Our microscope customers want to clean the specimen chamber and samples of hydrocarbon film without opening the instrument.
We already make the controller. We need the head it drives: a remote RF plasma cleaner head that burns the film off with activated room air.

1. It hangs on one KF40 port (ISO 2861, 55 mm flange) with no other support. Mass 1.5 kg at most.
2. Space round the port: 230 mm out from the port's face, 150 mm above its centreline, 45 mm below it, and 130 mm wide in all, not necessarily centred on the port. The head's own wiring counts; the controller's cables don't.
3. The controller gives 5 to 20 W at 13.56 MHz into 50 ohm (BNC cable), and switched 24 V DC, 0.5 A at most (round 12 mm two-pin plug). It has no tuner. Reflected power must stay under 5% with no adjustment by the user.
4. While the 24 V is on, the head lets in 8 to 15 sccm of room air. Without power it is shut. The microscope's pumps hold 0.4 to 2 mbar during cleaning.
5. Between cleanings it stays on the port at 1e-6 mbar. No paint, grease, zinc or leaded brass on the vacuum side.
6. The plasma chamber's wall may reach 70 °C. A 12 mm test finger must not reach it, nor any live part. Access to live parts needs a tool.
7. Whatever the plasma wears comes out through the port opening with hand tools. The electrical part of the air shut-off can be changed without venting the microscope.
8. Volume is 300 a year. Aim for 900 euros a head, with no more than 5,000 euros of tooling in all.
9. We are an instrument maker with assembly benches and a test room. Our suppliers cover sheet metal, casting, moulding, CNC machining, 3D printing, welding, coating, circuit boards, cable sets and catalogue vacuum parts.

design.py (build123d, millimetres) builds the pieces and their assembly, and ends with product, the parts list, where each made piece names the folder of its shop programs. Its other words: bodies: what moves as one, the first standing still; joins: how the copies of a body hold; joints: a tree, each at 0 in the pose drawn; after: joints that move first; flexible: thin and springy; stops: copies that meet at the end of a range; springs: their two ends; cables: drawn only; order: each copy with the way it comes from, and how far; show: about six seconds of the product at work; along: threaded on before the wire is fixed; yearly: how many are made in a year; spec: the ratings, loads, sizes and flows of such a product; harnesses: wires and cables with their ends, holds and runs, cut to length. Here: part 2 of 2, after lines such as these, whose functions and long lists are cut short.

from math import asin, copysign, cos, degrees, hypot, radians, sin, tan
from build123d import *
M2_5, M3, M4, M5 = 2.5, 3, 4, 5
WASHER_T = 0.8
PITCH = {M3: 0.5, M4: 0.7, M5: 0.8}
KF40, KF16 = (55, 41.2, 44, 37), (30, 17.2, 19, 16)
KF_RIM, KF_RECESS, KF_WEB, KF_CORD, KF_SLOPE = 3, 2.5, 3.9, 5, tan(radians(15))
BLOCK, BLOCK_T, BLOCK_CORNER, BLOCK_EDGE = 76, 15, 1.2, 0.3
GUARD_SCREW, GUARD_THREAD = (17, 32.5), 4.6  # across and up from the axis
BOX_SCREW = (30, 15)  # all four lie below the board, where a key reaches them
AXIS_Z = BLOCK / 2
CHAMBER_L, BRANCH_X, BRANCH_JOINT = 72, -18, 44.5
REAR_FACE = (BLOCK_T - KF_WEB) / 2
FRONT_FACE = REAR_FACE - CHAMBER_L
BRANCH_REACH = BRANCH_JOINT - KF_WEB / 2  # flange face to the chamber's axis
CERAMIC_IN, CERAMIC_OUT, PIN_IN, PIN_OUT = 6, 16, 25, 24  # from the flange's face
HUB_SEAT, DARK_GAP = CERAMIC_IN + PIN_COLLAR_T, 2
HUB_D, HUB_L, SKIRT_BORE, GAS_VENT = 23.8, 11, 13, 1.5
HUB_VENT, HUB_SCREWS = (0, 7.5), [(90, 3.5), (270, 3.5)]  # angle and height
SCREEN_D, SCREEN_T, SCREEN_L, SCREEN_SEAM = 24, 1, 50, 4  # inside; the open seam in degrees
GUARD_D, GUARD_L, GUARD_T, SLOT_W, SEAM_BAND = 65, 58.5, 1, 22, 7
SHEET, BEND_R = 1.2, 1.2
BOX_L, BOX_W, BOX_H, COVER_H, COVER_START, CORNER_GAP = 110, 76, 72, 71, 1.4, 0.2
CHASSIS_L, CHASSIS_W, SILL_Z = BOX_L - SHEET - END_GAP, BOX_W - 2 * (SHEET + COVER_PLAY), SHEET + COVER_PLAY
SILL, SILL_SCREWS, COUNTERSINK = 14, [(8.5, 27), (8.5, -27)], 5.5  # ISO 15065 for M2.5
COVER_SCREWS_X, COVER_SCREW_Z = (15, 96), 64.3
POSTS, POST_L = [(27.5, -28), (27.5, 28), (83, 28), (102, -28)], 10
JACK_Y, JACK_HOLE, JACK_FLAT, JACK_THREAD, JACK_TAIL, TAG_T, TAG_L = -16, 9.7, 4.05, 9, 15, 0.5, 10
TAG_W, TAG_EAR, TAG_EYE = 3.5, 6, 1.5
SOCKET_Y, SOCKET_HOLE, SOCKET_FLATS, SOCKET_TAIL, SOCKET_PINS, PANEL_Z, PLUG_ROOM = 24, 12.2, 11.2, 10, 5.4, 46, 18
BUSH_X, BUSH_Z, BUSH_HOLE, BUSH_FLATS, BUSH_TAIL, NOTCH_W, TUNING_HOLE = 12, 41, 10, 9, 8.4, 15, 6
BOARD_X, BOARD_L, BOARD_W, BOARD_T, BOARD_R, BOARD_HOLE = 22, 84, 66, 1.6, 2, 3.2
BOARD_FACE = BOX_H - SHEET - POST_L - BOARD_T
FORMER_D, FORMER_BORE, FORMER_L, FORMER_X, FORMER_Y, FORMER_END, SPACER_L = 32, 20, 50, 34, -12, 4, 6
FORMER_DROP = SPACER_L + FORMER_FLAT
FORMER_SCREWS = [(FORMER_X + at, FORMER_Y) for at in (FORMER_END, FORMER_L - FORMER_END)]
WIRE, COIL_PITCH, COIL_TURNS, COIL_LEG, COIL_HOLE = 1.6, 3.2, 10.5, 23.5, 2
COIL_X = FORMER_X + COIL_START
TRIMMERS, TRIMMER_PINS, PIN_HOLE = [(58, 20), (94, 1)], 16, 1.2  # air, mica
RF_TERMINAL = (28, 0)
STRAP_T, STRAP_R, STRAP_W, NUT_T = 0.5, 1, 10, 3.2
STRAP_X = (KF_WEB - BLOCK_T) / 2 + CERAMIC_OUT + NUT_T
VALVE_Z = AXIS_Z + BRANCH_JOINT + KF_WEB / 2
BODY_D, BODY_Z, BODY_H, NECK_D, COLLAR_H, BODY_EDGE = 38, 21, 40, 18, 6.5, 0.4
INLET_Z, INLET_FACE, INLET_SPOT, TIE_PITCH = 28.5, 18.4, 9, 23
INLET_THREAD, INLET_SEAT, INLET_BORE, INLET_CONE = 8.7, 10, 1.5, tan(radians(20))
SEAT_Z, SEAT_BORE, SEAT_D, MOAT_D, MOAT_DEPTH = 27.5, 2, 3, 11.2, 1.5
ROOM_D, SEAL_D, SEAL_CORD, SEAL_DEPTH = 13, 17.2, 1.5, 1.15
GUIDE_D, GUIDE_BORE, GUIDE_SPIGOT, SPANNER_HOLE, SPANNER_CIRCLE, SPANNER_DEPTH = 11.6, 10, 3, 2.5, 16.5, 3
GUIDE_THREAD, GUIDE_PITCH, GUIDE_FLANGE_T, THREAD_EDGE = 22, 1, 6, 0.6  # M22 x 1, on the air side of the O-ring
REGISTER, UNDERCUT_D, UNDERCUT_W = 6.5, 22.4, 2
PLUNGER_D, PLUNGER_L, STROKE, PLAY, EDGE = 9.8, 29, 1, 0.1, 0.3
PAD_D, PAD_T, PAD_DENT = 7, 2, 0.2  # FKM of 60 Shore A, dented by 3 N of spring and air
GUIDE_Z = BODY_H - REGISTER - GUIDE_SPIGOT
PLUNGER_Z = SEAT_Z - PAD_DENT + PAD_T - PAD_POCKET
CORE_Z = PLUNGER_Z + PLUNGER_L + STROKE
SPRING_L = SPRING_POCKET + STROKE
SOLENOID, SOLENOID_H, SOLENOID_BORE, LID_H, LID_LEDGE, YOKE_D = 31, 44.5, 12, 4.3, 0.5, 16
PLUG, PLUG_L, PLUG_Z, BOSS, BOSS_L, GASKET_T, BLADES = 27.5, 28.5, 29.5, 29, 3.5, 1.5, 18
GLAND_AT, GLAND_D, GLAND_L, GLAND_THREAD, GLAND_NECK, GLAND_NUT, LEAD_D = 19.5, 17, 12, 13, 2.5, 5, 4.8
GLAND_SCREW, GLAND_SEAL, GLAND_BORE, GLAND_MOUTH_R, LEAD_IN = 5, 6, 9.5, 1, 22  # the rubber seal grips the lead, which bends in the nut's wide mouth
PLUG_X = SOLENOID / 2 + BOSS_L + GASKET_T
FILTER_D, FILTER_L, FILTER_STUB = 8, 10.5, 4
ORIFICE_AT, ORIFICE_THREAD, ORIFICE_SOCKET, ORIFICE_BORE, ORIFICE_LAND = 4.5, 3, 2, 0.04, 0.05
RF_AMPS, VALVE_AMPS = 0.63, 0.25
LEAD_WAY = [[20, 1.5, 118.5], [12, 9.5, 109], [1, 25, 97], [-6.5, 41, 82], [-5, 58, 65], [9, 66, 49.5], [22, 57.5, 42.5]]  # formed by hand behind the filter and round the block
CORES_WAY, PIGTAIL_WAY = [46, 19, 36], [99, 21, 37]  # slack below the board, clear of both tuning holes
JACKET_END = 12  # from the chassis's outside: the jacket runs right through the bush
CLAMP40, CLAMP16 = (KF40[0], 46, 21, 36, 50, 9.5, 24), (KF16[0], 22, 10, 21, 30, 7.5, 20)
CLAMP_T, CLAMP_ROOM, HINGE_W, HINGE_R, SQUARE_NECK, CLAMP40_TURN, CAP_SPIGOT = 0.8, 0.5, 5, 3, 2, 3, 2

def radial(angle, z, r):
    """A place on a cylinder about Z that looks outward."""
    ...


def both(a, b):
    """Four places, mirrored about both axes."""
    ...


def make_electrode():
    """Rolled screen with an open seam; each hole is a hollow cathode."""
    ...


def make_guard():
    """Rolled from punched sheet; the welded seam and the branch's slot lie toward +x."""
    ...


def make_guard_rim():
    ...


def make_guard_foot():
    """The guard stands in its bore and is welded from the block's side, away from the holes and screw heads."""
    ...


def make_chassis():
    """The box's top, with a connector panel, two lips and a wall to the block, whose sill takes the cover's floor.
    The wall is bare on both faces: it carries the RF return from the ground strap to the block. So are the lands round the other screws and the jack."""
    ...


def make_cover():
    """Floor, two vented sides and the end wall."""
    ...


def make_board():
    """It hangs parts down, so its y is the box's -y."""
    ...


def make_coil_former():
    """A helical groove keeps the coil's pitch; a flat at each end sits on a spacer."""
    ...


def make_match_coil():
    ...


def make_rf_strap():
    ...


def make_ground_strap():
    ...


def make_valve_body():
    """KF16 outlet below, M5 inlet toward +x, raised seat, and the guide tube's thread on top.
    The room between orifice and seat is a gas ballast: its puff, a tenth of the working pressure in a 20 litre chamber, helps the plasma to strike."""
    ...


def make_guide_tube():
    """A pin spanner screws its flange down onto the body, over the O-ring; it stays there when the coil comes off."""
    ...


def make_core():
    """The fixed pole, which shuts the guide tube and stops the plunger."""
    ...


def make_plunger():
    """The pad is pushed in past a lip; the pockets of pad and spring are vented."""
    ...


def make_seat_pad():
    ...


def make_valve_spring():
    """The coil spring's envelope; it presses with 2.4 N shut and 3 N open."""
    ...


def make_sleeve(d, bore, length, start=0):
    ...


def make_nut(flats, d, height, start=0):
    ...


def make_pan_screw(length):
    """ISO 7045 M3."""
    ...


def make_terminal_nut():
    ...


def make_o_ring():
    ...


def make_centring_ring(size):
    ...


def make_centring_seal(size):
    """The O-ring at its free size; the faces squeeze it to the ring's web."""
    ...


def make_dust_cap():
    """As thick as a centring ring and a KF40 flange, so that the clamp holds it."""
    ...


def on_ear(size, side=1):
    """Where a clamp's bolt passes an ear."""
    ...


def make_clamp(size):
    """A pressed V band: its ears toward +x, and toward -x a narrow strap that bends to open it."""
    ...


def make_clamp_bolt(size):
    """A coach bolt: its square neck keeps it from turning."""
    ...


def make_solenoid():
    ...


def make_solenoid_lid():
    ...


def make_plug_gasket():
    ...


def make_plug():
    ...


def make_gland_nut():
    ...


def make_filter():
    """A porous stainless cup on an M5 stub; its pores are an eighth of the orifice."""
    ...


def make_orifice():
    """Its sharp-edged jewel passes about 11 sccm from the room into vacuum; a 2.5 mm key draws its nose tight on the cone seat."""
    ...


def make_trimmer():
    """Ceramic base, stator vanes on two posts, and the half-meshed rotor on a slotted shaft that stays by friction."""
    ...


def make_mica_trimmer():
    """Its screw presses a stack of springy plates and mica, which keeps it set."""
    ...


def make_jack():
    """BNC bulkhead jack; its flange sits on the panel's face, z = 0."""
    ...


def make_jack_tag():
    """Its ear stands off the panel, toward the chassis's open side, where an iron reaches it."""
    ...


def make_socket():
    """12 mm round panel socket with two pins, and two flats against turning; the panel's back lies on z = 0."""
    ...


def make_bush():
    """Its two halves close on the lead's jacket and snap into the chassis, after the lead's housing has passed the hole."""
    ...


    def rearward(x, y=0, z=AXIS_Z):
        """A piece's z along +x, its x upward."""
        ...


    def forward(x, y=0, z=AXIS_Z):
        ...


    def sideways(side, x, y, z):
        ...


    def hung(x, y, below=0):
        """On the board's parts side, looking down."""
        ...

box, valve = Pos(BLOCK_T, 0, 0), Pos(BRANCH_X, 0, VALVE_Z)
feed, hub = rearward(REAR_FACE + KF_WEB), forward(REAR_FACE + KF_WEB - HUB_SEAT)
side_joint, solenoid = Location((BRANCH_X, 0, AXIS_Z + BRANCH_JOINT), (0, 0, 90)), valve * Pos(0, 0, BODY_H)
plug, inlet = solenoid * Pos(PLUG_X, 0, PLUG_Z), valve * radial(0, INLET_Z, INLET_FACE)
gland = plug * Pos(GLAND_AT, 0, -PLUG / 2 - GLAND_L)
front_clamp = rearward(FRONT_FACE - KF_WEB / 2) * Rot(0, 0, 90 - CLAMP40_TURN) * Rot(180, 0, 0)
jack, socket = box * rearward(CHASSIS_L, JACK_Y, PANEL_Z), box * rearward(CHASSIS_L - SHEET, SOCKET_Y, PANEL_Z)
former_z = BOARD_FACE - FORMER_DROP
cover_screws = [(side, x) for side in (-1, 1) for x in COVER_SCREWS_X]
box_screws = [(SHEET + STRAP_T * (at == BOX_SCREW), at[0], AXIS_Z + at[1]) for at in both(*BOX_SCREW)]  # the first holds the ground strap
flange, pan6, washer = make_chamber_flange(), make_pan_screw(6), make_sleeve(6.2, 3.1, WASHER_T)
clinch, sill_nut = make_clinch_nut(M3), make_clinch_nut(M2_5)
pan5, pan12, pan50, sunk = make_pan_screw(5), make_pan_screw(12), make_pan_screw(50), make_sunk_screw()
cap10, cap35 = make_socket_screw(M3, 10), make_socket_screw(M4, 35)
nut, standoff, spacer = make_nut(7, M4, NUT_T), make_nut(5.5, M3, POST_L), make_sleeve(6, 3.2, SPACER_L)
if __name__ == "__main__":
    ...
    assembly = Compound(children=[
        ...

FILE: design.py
        hub * make_electrode(),  # Electrode-1
        *[hub * radial(*at, SCREEN_D / 2 + SCREEN_T) * pan6 for at in HUB_SCREWS],  # Electrode screw
        forward(FRONT_FACE) * make_dust_cap(),  # Dust cap-1
        front_clamp * make_clamp(CLAMP40),  # KF40 clamp-1
        front_clamp * on_ear(CLAMP40) * make_clamp_bolt(CLAMP40),  # KF40 clamp bolt-1
        forward(0) * make_guard_foot(),  # Guard foot-1
        forward(0) * make_guard(),  # Guard-1
        forward(-GUARD_L) * make_guard_rim(),  # Guard rim-1
        *[forward(-SHEET, y, AXIS_Z + z) * pan5 for y, z in both(*GUARD_SCREW)],  # Guard screw
        box * make_chassis(),  # Chassis-1
        *[box * rearward(x + WASHER_T, y, z) * cap10 for x, y, z in box_screws],  # Chassis screw
        *[box * sideways(side, x, CHASSIS_W / 2 - SHEET, COVER_SCREW_Z) * Rot(180, 0, 0) * clinch for side, x in cover_screws],  # Clinch nut
        *[box * Pos(x, y, SILL_Z + SHEET) * sill_nut for x, y in SILL_SCREWS],  # Sill nut
        box * make_cover(),  # Cover-1
        *[box * Location(at, (180, 0, 0)) * sunk for at in SILL_SCREWS],  # Sill screw
        *[box * sideways(side, x, BOX_W / 2, COVER_SCREW_Z) * washer for side, x in cover_screws],  # Lock washer
        *[box * Pos(x, y, BOX_H) * washer for x, y in POSTS],  # Lock washer
        *[box * rearward(*at) * washer for at in box_screws],  # Lock washer
        *[box * sideways(side, x, BOX_W / 2 + WASHER_T, COVER_SCREW_Z) * pan6 for side, x in cover_screws],  # Cover screw
        *[box * Pos(x, y, BOX_H + WASHER_T) * pan6 for x, y in POSTS],  # Top screw
        *[box * Pos(x, y, BOARD_FACE + BOARD_T) * standoff for x, y in POSTS],  # Standoff
        hung(0, 0, -BOARD_T) * make_board(),  # Match board-1
        *[hung(*post, STRAP_T * (post in (POSTS[1], RF_TERMINAL))) * pan6 for post in (*POSTS, RF_TERMINAL)],  # Board screw
        box * Pos(*RF_TERMINAL, BOARD_FACE + BOARD_T) * make_terminal_nut(),  # Terminal nut-1
        hung(*TRIMMERS[0]) * make_trimmer(),  # Trimmer capacitor-1
        hung(*TRIMMERS[1]) * make_mica_trimmer(),  # Mica trimmer-1
        box * rearward(FORMER_X, FORMER_Y, former_z) * Rot(0, 0, 90) * make_coil_former(),  # Coil former-1
        box * rearward(COIL_X, FORMER_Y, former_z) * Rot(0, 0, 90) * make_match_coil(),  # Match coil-1
        *[hung(*at) * spacer for at in FORMER_SCREWS],  # Spacer
        *[box * Pos(*at, BOARD_FACE + BOARD_T) * pan12 for at in FORMER_SCREWS],  # Former screw
        hung(STRAP_X, RF_TERMINAL[1]) * make_rf_strap(),  # RF strap-1
        hung(SHEET, (BOX_SCREW[0] + POSTS[1][1]) / 2) * make_ground_strap(),  # Ground strap-1
        jack * make_jack(),  # RF jack-1
        jack * Location((0, 0, -SHEET), (0, 0, 90)) * make_jack_tag(),  # RF jack tag-1
        jack * make_nut(12.7, 9.5, 2.4, -SHEET - TAG_T - 2.4),  # RF jack nut-1
        socket * make_socket(),  # Valve socket-1
        socket * make_nut(14, 12, 2, SHEET),  # Valve socket nut-1
        box * sideways(1, BUSH_X, CHASSIS_W / 2, BUSH_Z) * make_bush(),  # Cord bush-1
        side_joint * make_centring_ring(KF16),  # KF16 ring-1
        side_joint * make_centring_seal(KF16),  # KF16 seal-1
        side_joint * make_clamp(CLAMP16),  # KF16 clamp-1
        side_joint * on_ear(CLAMP16) * make_clamp_bolt(CLAMP16),  # KF16 clamp bolt-1
        *[joint * on_ear(size, -1) * nut for joint, size in ((side_joint, CLAMP16), (front_clamp, CLAMP40))],  # Clamp nut
        valve * make_valve_body(),  # Valve body-1
        inlet * make_orifice(),  # Orifice-1
        inlet * make_filter(),  # Inlet filter-1
        solenoid * Pos(0, 0, -REGISTER - SEAL_DEPTH / 2) * make_o_ring(),  # Guide O-ring-1
        valve * Pos(0, 0, GUIDE_Z) * make_guide_tube(),  # Guide tube-1
        valve * Pos(0, 0, CORE_Z) * make_core(),  # Core-1
        valve * Pos(0, 0, PLUNGER_Z) * make_plunger(),  # Plunger-1
        valve * Pos(0, 0, SEAT_Z - PAD_DENT) * make_seat_pad(),  # Seat pad-1
        valve * Pos(0, 0, CORE_Z - SPRING_L) * make_valve_spring(),  # Valve spring-1
        solenoid * make_solenoid(),  # Solenoid-1
        solenoid * make_solenoid_lid(),  # Solenoid lid-1
        solenoid * make_sleeve(YOKE_D, SOLENOID_BORE, LID_H, SOLENOID_H),  # Solenoid yoke-1
        *[solenoid * Pos(x, y, SOLENOID_H + LID_LEDGE) * pan50 for x, y in both(TIE_PITCH / 2, TIE_PITCH / 2)],  # Solenoid screw
        plug * make_plug_gasket(),  # Plug gasket-1
        plug * make_plug(),  # Valve plug-1
        gland * make_sleeve(GLAND_THREAD, LEAD_D, GLAND_SEAL, GLAND_SCREW),  # Gland seal-1
        gland * make_gland_nut(),  # Gland nut-1
        plug * radial(0, 0, PLUG_L - 4) * make_pan_screw(30),  # Plug screw-1
    ])


def threaded(*threads):
    """Each is (male, diameter, pitch, from, to)."""
    return {"threads": [dict(zip(("male", "d", "pitch", "from", "to"), t)) for t in threads]} if threads else {}


def made(folder, material, finish, *threads):
    return {"folder": folder, "material": material, "finish": finish, **threaded(*threads)}


def bought(name, material, finish, grams, *threads):
    return {"bought": name, "material": material, "finish": finish, "grams": grams, **threaded(*threads)}


def copies(name, *numbers):
    return [f"{name}-{n}" for n in numbers or (1,)]


def put(names, way=None, travel=None, **more):
    return {"put": [names + "-1"] if isinstance(names, str) else names, **({"from": way, "travel": travel} if way else {}), **more}


def on_board(ref, **more):
    return {"board": "Match board-1", "ref": ref, **more}


def on_panel(copy, depth, y, **more):
    """A soldered end on a connector, this far inside the panel."""
    return {"on": copy, "by": "solder", "at": [PANEL_X - depth, y, PANEL_Z], "out": FRONT, **more}


def in_bush(by, depth, **more):
    """A place on the cord bush's axis, this far inside the chassis."""
    return {"by": by, "at": [BLOCK_T + BUSH_X, CHASSIS_W / 2 - depth, BUSH_Z], "along": NEAR, **more}


REAR, FRONT, FAR, NEAR, TOP, BELOW = [1, 0, 0], [-1, 0, 0], [0, 1, 0], [0, -1, 0], [0, 0, 1], [0, 0, -1]
STEEL, MAGNETIC, ALLOY, ALLOY_SHEET, PAINT = "stainless steel 304L", "stainless steel 430", "aluminium 6061-T6", "aluminium 5052-H32", "#dedbd0 paint"
LAMINATE = "G10 laminate"
FEEDTHROUGH = "weld-in ceramic RF vacuum feedthrough, 3 kV 10 A, M4 stud at each end"
COIL_UNIT = "moulded solenoid coil 24 V DC 6 W, form A terminals"
PLUG_UNIT = "valve plug EN 175301-803 form A with gasket and cable gland"
JACK_UNIT, SOCKET_UNIT = "BNC bulkhead jack 50 ohm with solder tag", "round 12 mm panel socket with flats and nut, 2 pins, 5 A"
PANEL_X = BLOCK_T + CHASSIS_L - SHEET
GLAND_X, GLAND_Z = BRANCH_X + PLUG_X + GLAND_AT, VALVE_Z + BODY_H + PLUG_Z - PLUG / 2 - GLAND_L
FOUR, PAST_SILL = (1, 2, 3, 4), [[22, 0, 0], [0, 0, -70]]
CLAMP40_UP = [0, sin(radians(CLAMP40_TURN)), cos(radians(CLAMP40_TURN))]

product = {
    "name": "SEM chamber plasma cleaner head",
    "yearly": 300,
    "pieces": {
        "Block front": made("block_front", ALLOY, "aluminium"),
        "Block rear": made("block_rear", ALLOY, "aluminium"),
        "Chamber tube": made("chamber_tube", STEEL, "stainless"),
        "Chamber flange": made("chamber_flange", STEEL, "stainless"),
        "Branch": made("branch", STEEL, "stainless"),
        "Feedthrough flange": made("feedthrough_flange", STEEL, "stainless"),
        "Electrode hub": made("electrode_hub", ALLOY, "aluminium"),
        "Electrode": made("electrode", ALLOY_SHEET, "aluminium"),
        "Guard": made("guard", ALLOY_SHEET, PAINT),
        "Guard rim": made("guard_rim", ALLOY, PAINT),
        "Guard foot": made("guard_foot", ALLOY_SHEET, PAINT),
        "Chassis": made("chassis", ALLOY_SHEET, PAINT),
        "Cover": made("cover", ALLOY_SHEET, PAINT),
        "Match board": made("match_board", "FR4", "green"),
        "Coil former": made("coil_former", LAMINATE, "#b9c48c plastic"),
        "Match coil": made("match_coil", "copper", "silver"),
        "RF strap": made("rf_strap", "copper", "silver"),
        "Ground strap": made("ground_strap", "copper", "silver"),
        "Valve body": made("valve_body", ALLOY, "aluminium", (False, GUIDE_THREAD, GUIDE_PITCH, [0, 0, BODY_H], [0, 0, BODY_H - REGISTER + UNDERCUT_W])),
        "Guide tube": made("guide_tube", STEEL, "stainless", (True, GUIDE_THREAD, GUIDE_PITCH, [0, 0, GUIDE_SPIGOT], [0, 0, GUIDE_SPIGOT + GUIDE_FLANGE_T])),
        "Core": made("core", MAGNETIC, "stainless"),
        "Plunger": made("plunger", MAGNETIC, "stainless"),
        "Seat pad": made("seat_pad", "rubber FKM", "black rubber"),
        "Valve spring": made("valve_spring", "stainless steel 304", "stainless"),
        **{f"{kf} ring": bought(f"ISO 2861 {kf} centring ring, 304, with its 5 mm FKM O-ring", "stainless steel 304", "stainless", g) for kf, g in (("KF40", 6), ("KF16", 2.5))},
        **{f"{kf} seal": bought(f"ISO 2861 {kf} centring ring, 304, with its 5 mm FKM O-ring", "rubber FKM", "black rubber", g) for kf, g in (("KF40", 5.4), ("KF16", 2.6))},
        **{f"{kf} clamp": {**bought(f"{kf} spring band clamp, pressed stainless", "stainless steel 304", "stainless", g), "flexible": True} for kf, g in (("KF40", 26), ("KF16", 11))},
        **{f"{kf} clamp bolt": bought(f"coach bolt M4 x {size[4]}, A2", "stainless steel 304", "stainless", g, (True, M4, PITCH[M4], [0, 0, -SQUARE_NECK], [0, 0, -size[4]]))
           for kf, size, g in (("KF40", CLAMP40, 6), ("KF16", CLAMP16, 4))},
        "Dust cap": bought("KF40 dust cap, polyethylene", "LDPE", "#0c6a48 plastic", 12),
        "Feedthrough sleeve": bought(FEEDTHROUGH, "nickel alloy Kovar", "nickel", 2.3),
        "Feedthrough insulator": bought(FEEDTHROUGH, "ceramic Al2O3", "white", 5.5),
        "Feedthrough pin": bought(FEEDTHROUGH, "nickel alloy 200", "nickel", 6, (True, M4, PITCH[M4], [0, 0, PIN_OUT], [0, 0, CERAMIC_OUT]),
                                  (True, M4, PITCH[M4], [0, 0, -PIN_IN], [0, 0, -HUB_SEAT - HUB_L / 2])),
        "Hub spring washer": bought("disc spring DIN 2093 A 8, 8 x 4.2 x 0.4, 0.6 high when free", "stainless spring steel 301", "stainless", 0.1),
        "Solenoid": bought(COIL_UNIT, "PA6-GF30", "black plastic", 150, (False, M3, 0.5, [SOLENOID / 2 + BOSS_L, 0, PLUG_Z], [SOLENOID / 2 + BOSS_L - 7, 0, PLUG_Z])),
        "Solenoid lid": bought(COIL_UNIT, "PA6-GF30", "black plastic", 3),
        "Solenoid yoke": bought(COIL_UNIT, "steel", "zinc steel", 3),
        "Valve plug": bought(PLUG_UNIT, "PA6-GF30", "black plastic", 18),
        "Plug gasket": bought(PLUG_UNIT, "rubber NBR", "black rubber", 1.5),
        "Gland seal": bought(PLUG_UNIT, "rubber NBR", "black rubber", 0.8),
        "Gland nut": bought(PLUG_UNIT, "PA6-GF30", "black plastic", 2),
        "Inlet filter": bought("sintered 316L breather filter M5, 5 micron", "sintered stainless steel", "stainless", 3, (True, M5, PITCH[M5], [0, 0, 0], [0, 0, -FILTER_STUB])),
        "Orifice": bought("sharp-edged ruby orifice 0.04 mm in an M5 screw insert with a cone nose", "stainless steel 316", "stainless", 0.5,
                          (True, M5, PITCH[M5], [0, 0, -ORIFICE_AT], [0, 0, -ORIFICE_AT - ORIFICE_THREAD])),
        "Trimmer capacitor": bought("air trimmer capacitor 4 to 30 pF, 1500 V peak, 0.8 mm gaps", "brass", "silver", 24),
        "Mica trimmer": bought("mica compression trimmer capacitor 170 to 780 pF, 250 V", "steatite", "white", 6),
        "RF jack": bought(JACK_UNIT, "brass", "nickel", 9, (True, 9.5, 0.8, [0, 0, 0], [0, 0, -JACK_THREAD])),
        "RF jack tag": bought(JACK_UNIT, "brass", "silver", 0.3),
        "RF jack nut": bought(JACK_UNIT, "brass", "nickel", 1.4, (False, 9.5, 0.8, [0, 0, -SHEET - TAG_T], [0, 0, -SHEET - TAG_T - 2.4])),
        "Valve socket": bought(SOCKET_UNIT, "zinc", "nickel", 6, (True, 12, 1, [0, 0, 0], [0, 0, 9.5])),
        "Valve socket nut": bought(SOCKET_UNIT, "brass", "nickel", 1, (False, 12, 1, [0, 0, SHEET], [0, 0, SHEET + 2])),
        "Cord bush": bought("snap-in nylon strain relief, 10 x 9 hole, for a 5 mm cord", "PA6", "black plastic", 1),
        "Standoff": bought("brass standoff M3 x 10, tapped through", "brass", "brass", 1.8, (False, M3, 0.5, [0, 0, 0], [0, 0, POST_L])),
        "Spacer": bought("round spacer M3 x 6, bore 3.2, outside 6, nylon", "PA6", "white plastic", 0.1),
        "Lock washer": bought("spring lock washer M3, DIN 127 B, 3.1 x 6.2 x 0.8", "stainless steel 304", "stainless", 0.1),
        "Solenoid screw": bought("DIN 7985 pan head screw M3 x 50, A2", "stainless steel 304", "stainless", 2.6, (True, M3, 0.5, [0, 0, -25], [0, 0, -50])),
        "Sill screw": bought("countersunk screw ISO 7046 M2.5 x 5, A2", "stainless steel 304", "stainless", 0.2, (True, M2_5, 0.45, [0, 0, -1.5], [0, 0, -5])),
        "Terminal nut": bought("solder-in nut M3 for a 4.2 mm hole, tinned", "brass", "silver", 0.4, (False, M3, 0.5, [0, 0, -1.4], [0, 0, 2])),
        "Former screw": {"bought": "ISO7045 M3x12", "material": "PA6", "finish": "white plastic"},
        "Guide O-ring": {"bought": "ORING 13x1.5", "material": "rubber FKM", "finish": "black rubber"},
        **{name: {"bought": size, "material": "stainless steel 304", "finish": "stainless"} for name, size in {
            "Block screw": "ISO4762 M4x35", "Chassis screw": "ISO4762 M3x10", "Pin nut": "ISO4032 M4", "Clamp nut": "ISO4032 M4",
            "Electrode screw": "ISO7045 M3x6", "Guard screw": "ISO7045 M3x5", "Cover screw": "ISO7045 M3x6", "Top screw": "ISO7045 M3x6",
            "Board screw": "ISO7045 M3x6", "Plug screw": "ISO7045 M3x30", "Clinch nut": "CLINCH M3", "Sill nut": "CLINCH M2.5"}.items()},
    },
    "bodies": {"frame": [], "plunger": ["Plunger-1", "Seat pad-1"]},
    "joins": [
        *[["Chamber tube-1", part, "weld"] for part in ("Chamber flange-1", "Chamber flange-2", "Branch-1")],  # TIG
        *[["Guard-1", part, "weld"] for part in ("Guard foot-1", "Guard rim-1")],  # laser, like the guard's seam: beads 1 wide, dressed flush
        ["Feedthrough sleeve-1", "Feedthrough flange-1", "weld"], ["Core-1", "Guide tube-1", "weld"],  # laser, all round and vacuum-tight
        *[[f"Block {half}-1", part, "clamp"] for half in ("front", "rear") for part in ("Chamber flange-2", "Feedthrough flange-1")],
        *[["KF40 clamp-1", part, "clamp"] for part in ("Chamber flange-1", "Dust cap-1")],
        *[["KF16 clamp-1", part, "clamp"] for part in ("Branch-1", "Valve body-1")],
        *[[nut, "Chassis-1", "press"] for nut in copies("Clinch nut", *FOUR) + copies("Sill nut", 1, 2)],
        ["Cord bush-1", "Chassis-1", "snap"], ["Seat pad-1", "Plunger-1", "snap"],
        *[[part, "Match board-1", "solder"] for part in ("Match coil-1", "Terminal nut-1", "Trimmer capacitor-1", "Mica trimmer-1")],
    ],
    "joints": [{"name": "valve", "type": "slide", "on": "frame", "moves": "plunger", "at": [BRANCH_X, 0, VALVE_Z + PLUNGER_Z], "axis": TOP, "range": [0, STROKE]}],
    "stops": [{"joint": "valve", "at": 0, "between": ["Seat pad-1", "Valve body-1"]}, {"joint": "valve", "at": STROKE, "between": ["Plunger-1", "Core-1"]}],
    "springs": [{"copy": "Valve spring-1", "from": ["plunger", [BRANCH_X, 0, VALVE_Z + CORE_Z - SPRING_L]], "to": ["frame", [BRANCH_X, 0, VALVE_Z + CORE_Z]]}],
    "harnesses": [
        # Soldered into the board while its back is still free, and to the jack once that is tight
        {"name": "RF input", "after": "Mica trimmer-1",
         "ends": {"J1": on_board("J1"), "pin": on_panel("RF jack-1", JACK_TAIL - SHEET, JACK_Y, after="RF jack nut-1"),
                  "tag": on_panel("RF jack tag-1", TAG_EAR, JACK_Y - TAG_L - 1.5 * TAG_T, after="RF jack nut-1")},
         "runs": [["J1", 17, "pin"], ["J1", 23, "tag"]],
         "wires": [["RF_IN", "pin.1", "J1.2", "AWG20 PTFE white", RF_AMPS], ["GND", "tag.1", "J1.1", "AWG20 PTFE black", RF_AMPS]]},
        # The socket goes in with its pigtail on, each cup under heat-shrink; the loop lets the housing out, but can't reach the air trimmer
        {"name": "Valve supply", "after": "Valve socket-1",
         "ends": {"socket": on_panel("Valve socket-1", SOCKET_TAIL, SOCKET_Y, row=FAR, pitch=SOCKET_PINS), "J2": on_board("J2", after="Valve socket nut-1")},
         "runs": [{"via": ["socket", 36, PIGTAIL_WAY, "J2"], "cover": "twisted"}],
         "wires": [["+24V", "socket.1", "J2.1", "AWG22 red", VALVE_AMPS], ["0V", "socket.2", "J2.3", "AWG22 black", VALVE_AMPS]]},
        # Made up on the bench, with ferrules in the plug's terminals 1 and 2; at 24 V its earth stays empty.
        # The cores in the box are too short to reach the RF strap, coil or air trimmer
        {"name": "Valve lead", "after": "Valve plug-1",
         "ends": {"coil": {"on": "Solenoid-1", "drawn": "Valve plug-1", "by": "EN 175301-803 form A", "at": [GLAND_X, 0, GLAND_Z + LEAD_IN], "out": BELOW},
                  "strip": in_bush("strip", JACKET_END), "J3": on_board("J3", after="Cord bush-1")},
         "holds": {"gland": {"by": "Gland seal-1", "at": [GLAND_X, 0, GLAND_Z + GLAND_SCREW + GLAND_SEAL / 2], "along": BELOW},
                   "bush": in_bush("Cord bush-1", 0, after="Cord bush-1")},
         "runs": [["coil", LEAD_IN - GLAND_SCREW - GLAND_SEAL / 2, "gland"], {"via": ["gland", 160, *LEAD_WAY, "bush"], "dressed": True},
                  ["bush", JACKET_END, "strip"], {"via": ["strip", 40, CORES_WAY, "J3"], "cover": "twisted"}],
         "cables": [{"kind": "2x0.34 grey PVC cable", "d": LEAD_D, "from": "coil", "to": "strip",
                     "cores": [["VALVE+", "1", "1", "red", VALVE_AMPS], ["VALVE-", "2", "2", "black", VALVE_AMPS]]}],
         "wires": [["VALVE+", "strip.1", "J3.1", "0.34 mm2 red", VALVE_AMPS], ["VALVE-", "strip.2", "J3.2", "0.34 mm2 black", VALVE_AMPS]]},
    ],
    "order": [
        put("Chamber tube"), put("Branch", TOP, 20), put(["Chamber flange-1"], FRONT, 20), put(["Chamber flange-2"], REAR, 20),
        {"group": "valve", "steps": [
            put("Valve body"), put("Orifice", REAR, 15), put("Inlet filter", REAR, 15), put("Guide O-ring", TOP, 10),
            {"group": "plunger", "steps": [put("Plunger"), put("Seat pad", BELOW, 8)]},
            put(["@plunger"], TOP, 20), put("Valve spring", TOP, 20),
            {"group": "guide", "steps": [put("Guide tube"), put("Core", TOP, 10)]},
            put(["@guide"], TOP, 30), put(["Solenoid-1", "Solenoid lid-1", "Solenoid yoke-1"], TOP, 55), put(copies("Solenoid screw", *FOUR), TOP, 60)]},
        put(["KF16 ring-1", "KF16 seal-1"], TOP, 15), put(["@valve"], TOP, 20),
        put("KF16 clamp", in_place="opened"), put("KF16 clamp bolt", FRONT, 40), put(["Clamp nut-1"], REAR, 15),
        put(["KF40 ring-1", "KF40 seal-1"], REAR, 20),
        {"group": "electrode", "steps": [
            put("Feedthrough flange"), put(["Feedthrough sleeve-1", "Feedthrough insulator-1", "Feedthrough pin-1"], REAR, 35),
            put("Electrode hub", FRONT, 30), put("Hub spring washer", FRONT, 10), put(["Pin nut-3"], FRONT, 10), put("Electrode", FRONT, 20),
            put(["Electrode screw-1"], FAR, 15), put(["Electrode screw-2"], NEAR, 15), put("Pin nut", REAR, 20)]},
        put(["@electrode"], REAR, 75),
        put("Block rear", FAR, 40), put("Block front", NEAR, 40), put(copies("Block screw", 1, 2), NEAR, 60),
        {"group": "guard", "steps": [put("Guard foot"), put("Guard", FRONT, 10), put("Guard rim", FRONT, 10)]},
        put(["@guard"], FRONT, 80), put(copies("Guard screw", *FOUR), FRONT, 10),
        {"group": "chassis", "steps": [
            put("Chassis"), put(copies("Clinch nut", 1, 2), path=[[0, 12, 0], [0, 0, -20], [0, -30, 0]]),
            put(copies("Clinch nut", 3, 4), path=[[0, -12, 0], [0, 0, -20], [0, -70, 0]]), put(copies("Sill nut", 1, 2), TOP, 8),
            put(copies("Lock washer", 5, 6, 7, 8), TOP, 10), put(copies("Top screw", *FOUR), TOP, 15), put(copies("Standoff", *FOUR), BELOW, 15)]},
        put(["@chassis"], REAR, 30), put(copies("Lock washer", 10, 11, 12), path=PAST_SILL), put(copies("Chassis screw", 2, 3, 4), path=PAST_SILL),
        {"group": "match", "steps": [
            put("Match board"), put("Terminal nut", TOP, 8), put(["Trimmer capacitor-1", "Mica trimmer-1"], BELOW, 10), put(copies("Spacer", 1, 2), BELOW, 10),
            {"group": "coil", "steps": [put("Coil former"), put("Match coil", REAR, 45, lead=COIL_PITCH, at=[BLOCK_T + COIL_X, FORMER_Y, BOARD_FACE - FORMER_DROP])]},
            put(["@coil"], BELOW, 20), put(copies("Former screw", 1, 2), TOP, 20)]},
        put(["@match"], BELOW, 70), put(copies("Board screw", 1, 3, 4), BELOW, 12),
        put("RF strap", path=[[5.5, 0, 0], [0, 0, -3], [0, 14, -9], [0, 0, -56]]), put(["Board screw-5"], BELOW, 12), put(["Pin nut-2"], path=[[6, 0, 0], [0, 0, -45]]),
        put("Ground strap", path=[[0, 0, -4], [5, 0, 0], [0, 0, -31], [12, 0, 0], [0, 0, -30]]), put(["Board screw-2"], BELOW, 12),
        put(["Lock washer-9"], path=PAST_SILL), put("Chassis screw", path=PAST_SILL),
        put("RF jack", REAR, 20), *[put(part, path=[[-JACK_TAIL, 0, 0], [0, 0, -60]]) for part in ("RF jack tag", "RF jack nut")],
        put("Valve socket", path=[[-10, 0, 0], [0, 0, -50]]), put("Valve socket nut", REAR, 20),
        put(["Valve plug-1", "Plug gasket-1", "Gland seal-1", "Gland nut-1"], REAR, 20), put("Plug screw", REAR, 40), put("Cord bush", FAR, 15),
        put("Cover", REAR, 115), put(copies("Sill screw", 1, 2), BELOW, 10),
        put(copies("Lock washer", 1, 2), NEAR, 10), put(copies("Cover screw", 1, 2), NEAR, 15),
        put(copies("Lock washer", 3, 4), FAR, 10), put(copies("Cover screw", 3, 4), FAR, 15),
        put("Dust cap", FRONT, 15), put("KF40 clamp", in_place="opened"),
        put("KF40 clamp bolt", CLAMP40_UP, 60), put(["Clamp nut-2"], [-v for v in CLAMP40_UP], 10),
    ],
    "show": [{"move": {"valve": at}, "seconds": 1.5} for at in (STROKE, 0, STROKE, 0)],
    "spec": {
        "mates": [["Chamber flange-1", "KF40 flange", [FRONT_FACE, 0, AXIS_Z], FRONT], ["Chamber flange-2", "KF40 flange", [REAR_FACE, 0, AXIS_Z], REAR],
                  ["Feedthrough flange-1", "KF40 flange", [REAR_FACE + KF_WEB, 0, AXIS_Z], FRONT],
                  ["Branch-1", "KF16 flange", [BRANCH_X, 0, AXIS_Z + BRANCH_REACH], TOP], ["Valve body-1", "KF16 flange", [BRANCH_X, 0, VALVE_Z], BELOW]],
        "vacuum": ["Chamber tube-1", "Chamber flange-1", "Chamber flange-2", "Branch-1", "Feedthrough flange-1", "Valve body-1", "Guide tube-1", "Core-1"],
        "wetted": ["Electrode-1", "Electrode hub-1", "Hub spring washer-1", "Pin nut-3", *copies("Electrode screw", 1, 2), "Feedthrough insulator-1", "Feedthrough pin-1", "Feedthrough sleeve-1",
                   "KF40 ring-1", "KF40 seal-1", "KF16 ring-1", "KF16 seal-1", "Seat pad-1", "Plunger-1", "Valve spring-1", "Guide O-ring-1", "Orifice-1"],
        "meets": ["O2 plasma"], "mbar": 1e-6, "bake_c": 70, "range_c": [15, 70], "grams": 1200,
        "volts": 24, "watts": 26,  # 6 W at 24 V for the valve and 20 W of RF, both from the controller
        "work": [{"drive": "valve", "by": "motor", "out": "valve", "travel": STROKE, "newtons": 0.6, "rated": 5}],
        # The air's path is listed from behind the 0.04 mm orifice, which sets the flow, to the outlet with its cap off
        "flows": [{"of": "air", "bar": 1, "in": [BRANCH_X + INLET_FACE - INLET_SEAT - 1.5, 0, VALVE_Z + INLET_Z], "out": [FRONT_FACE + 5, 0, AXIS_Z],
                   "open": {"valve": STROKE}, "shut": {"valve": 0}, "bore": 0.5}],
    },
}
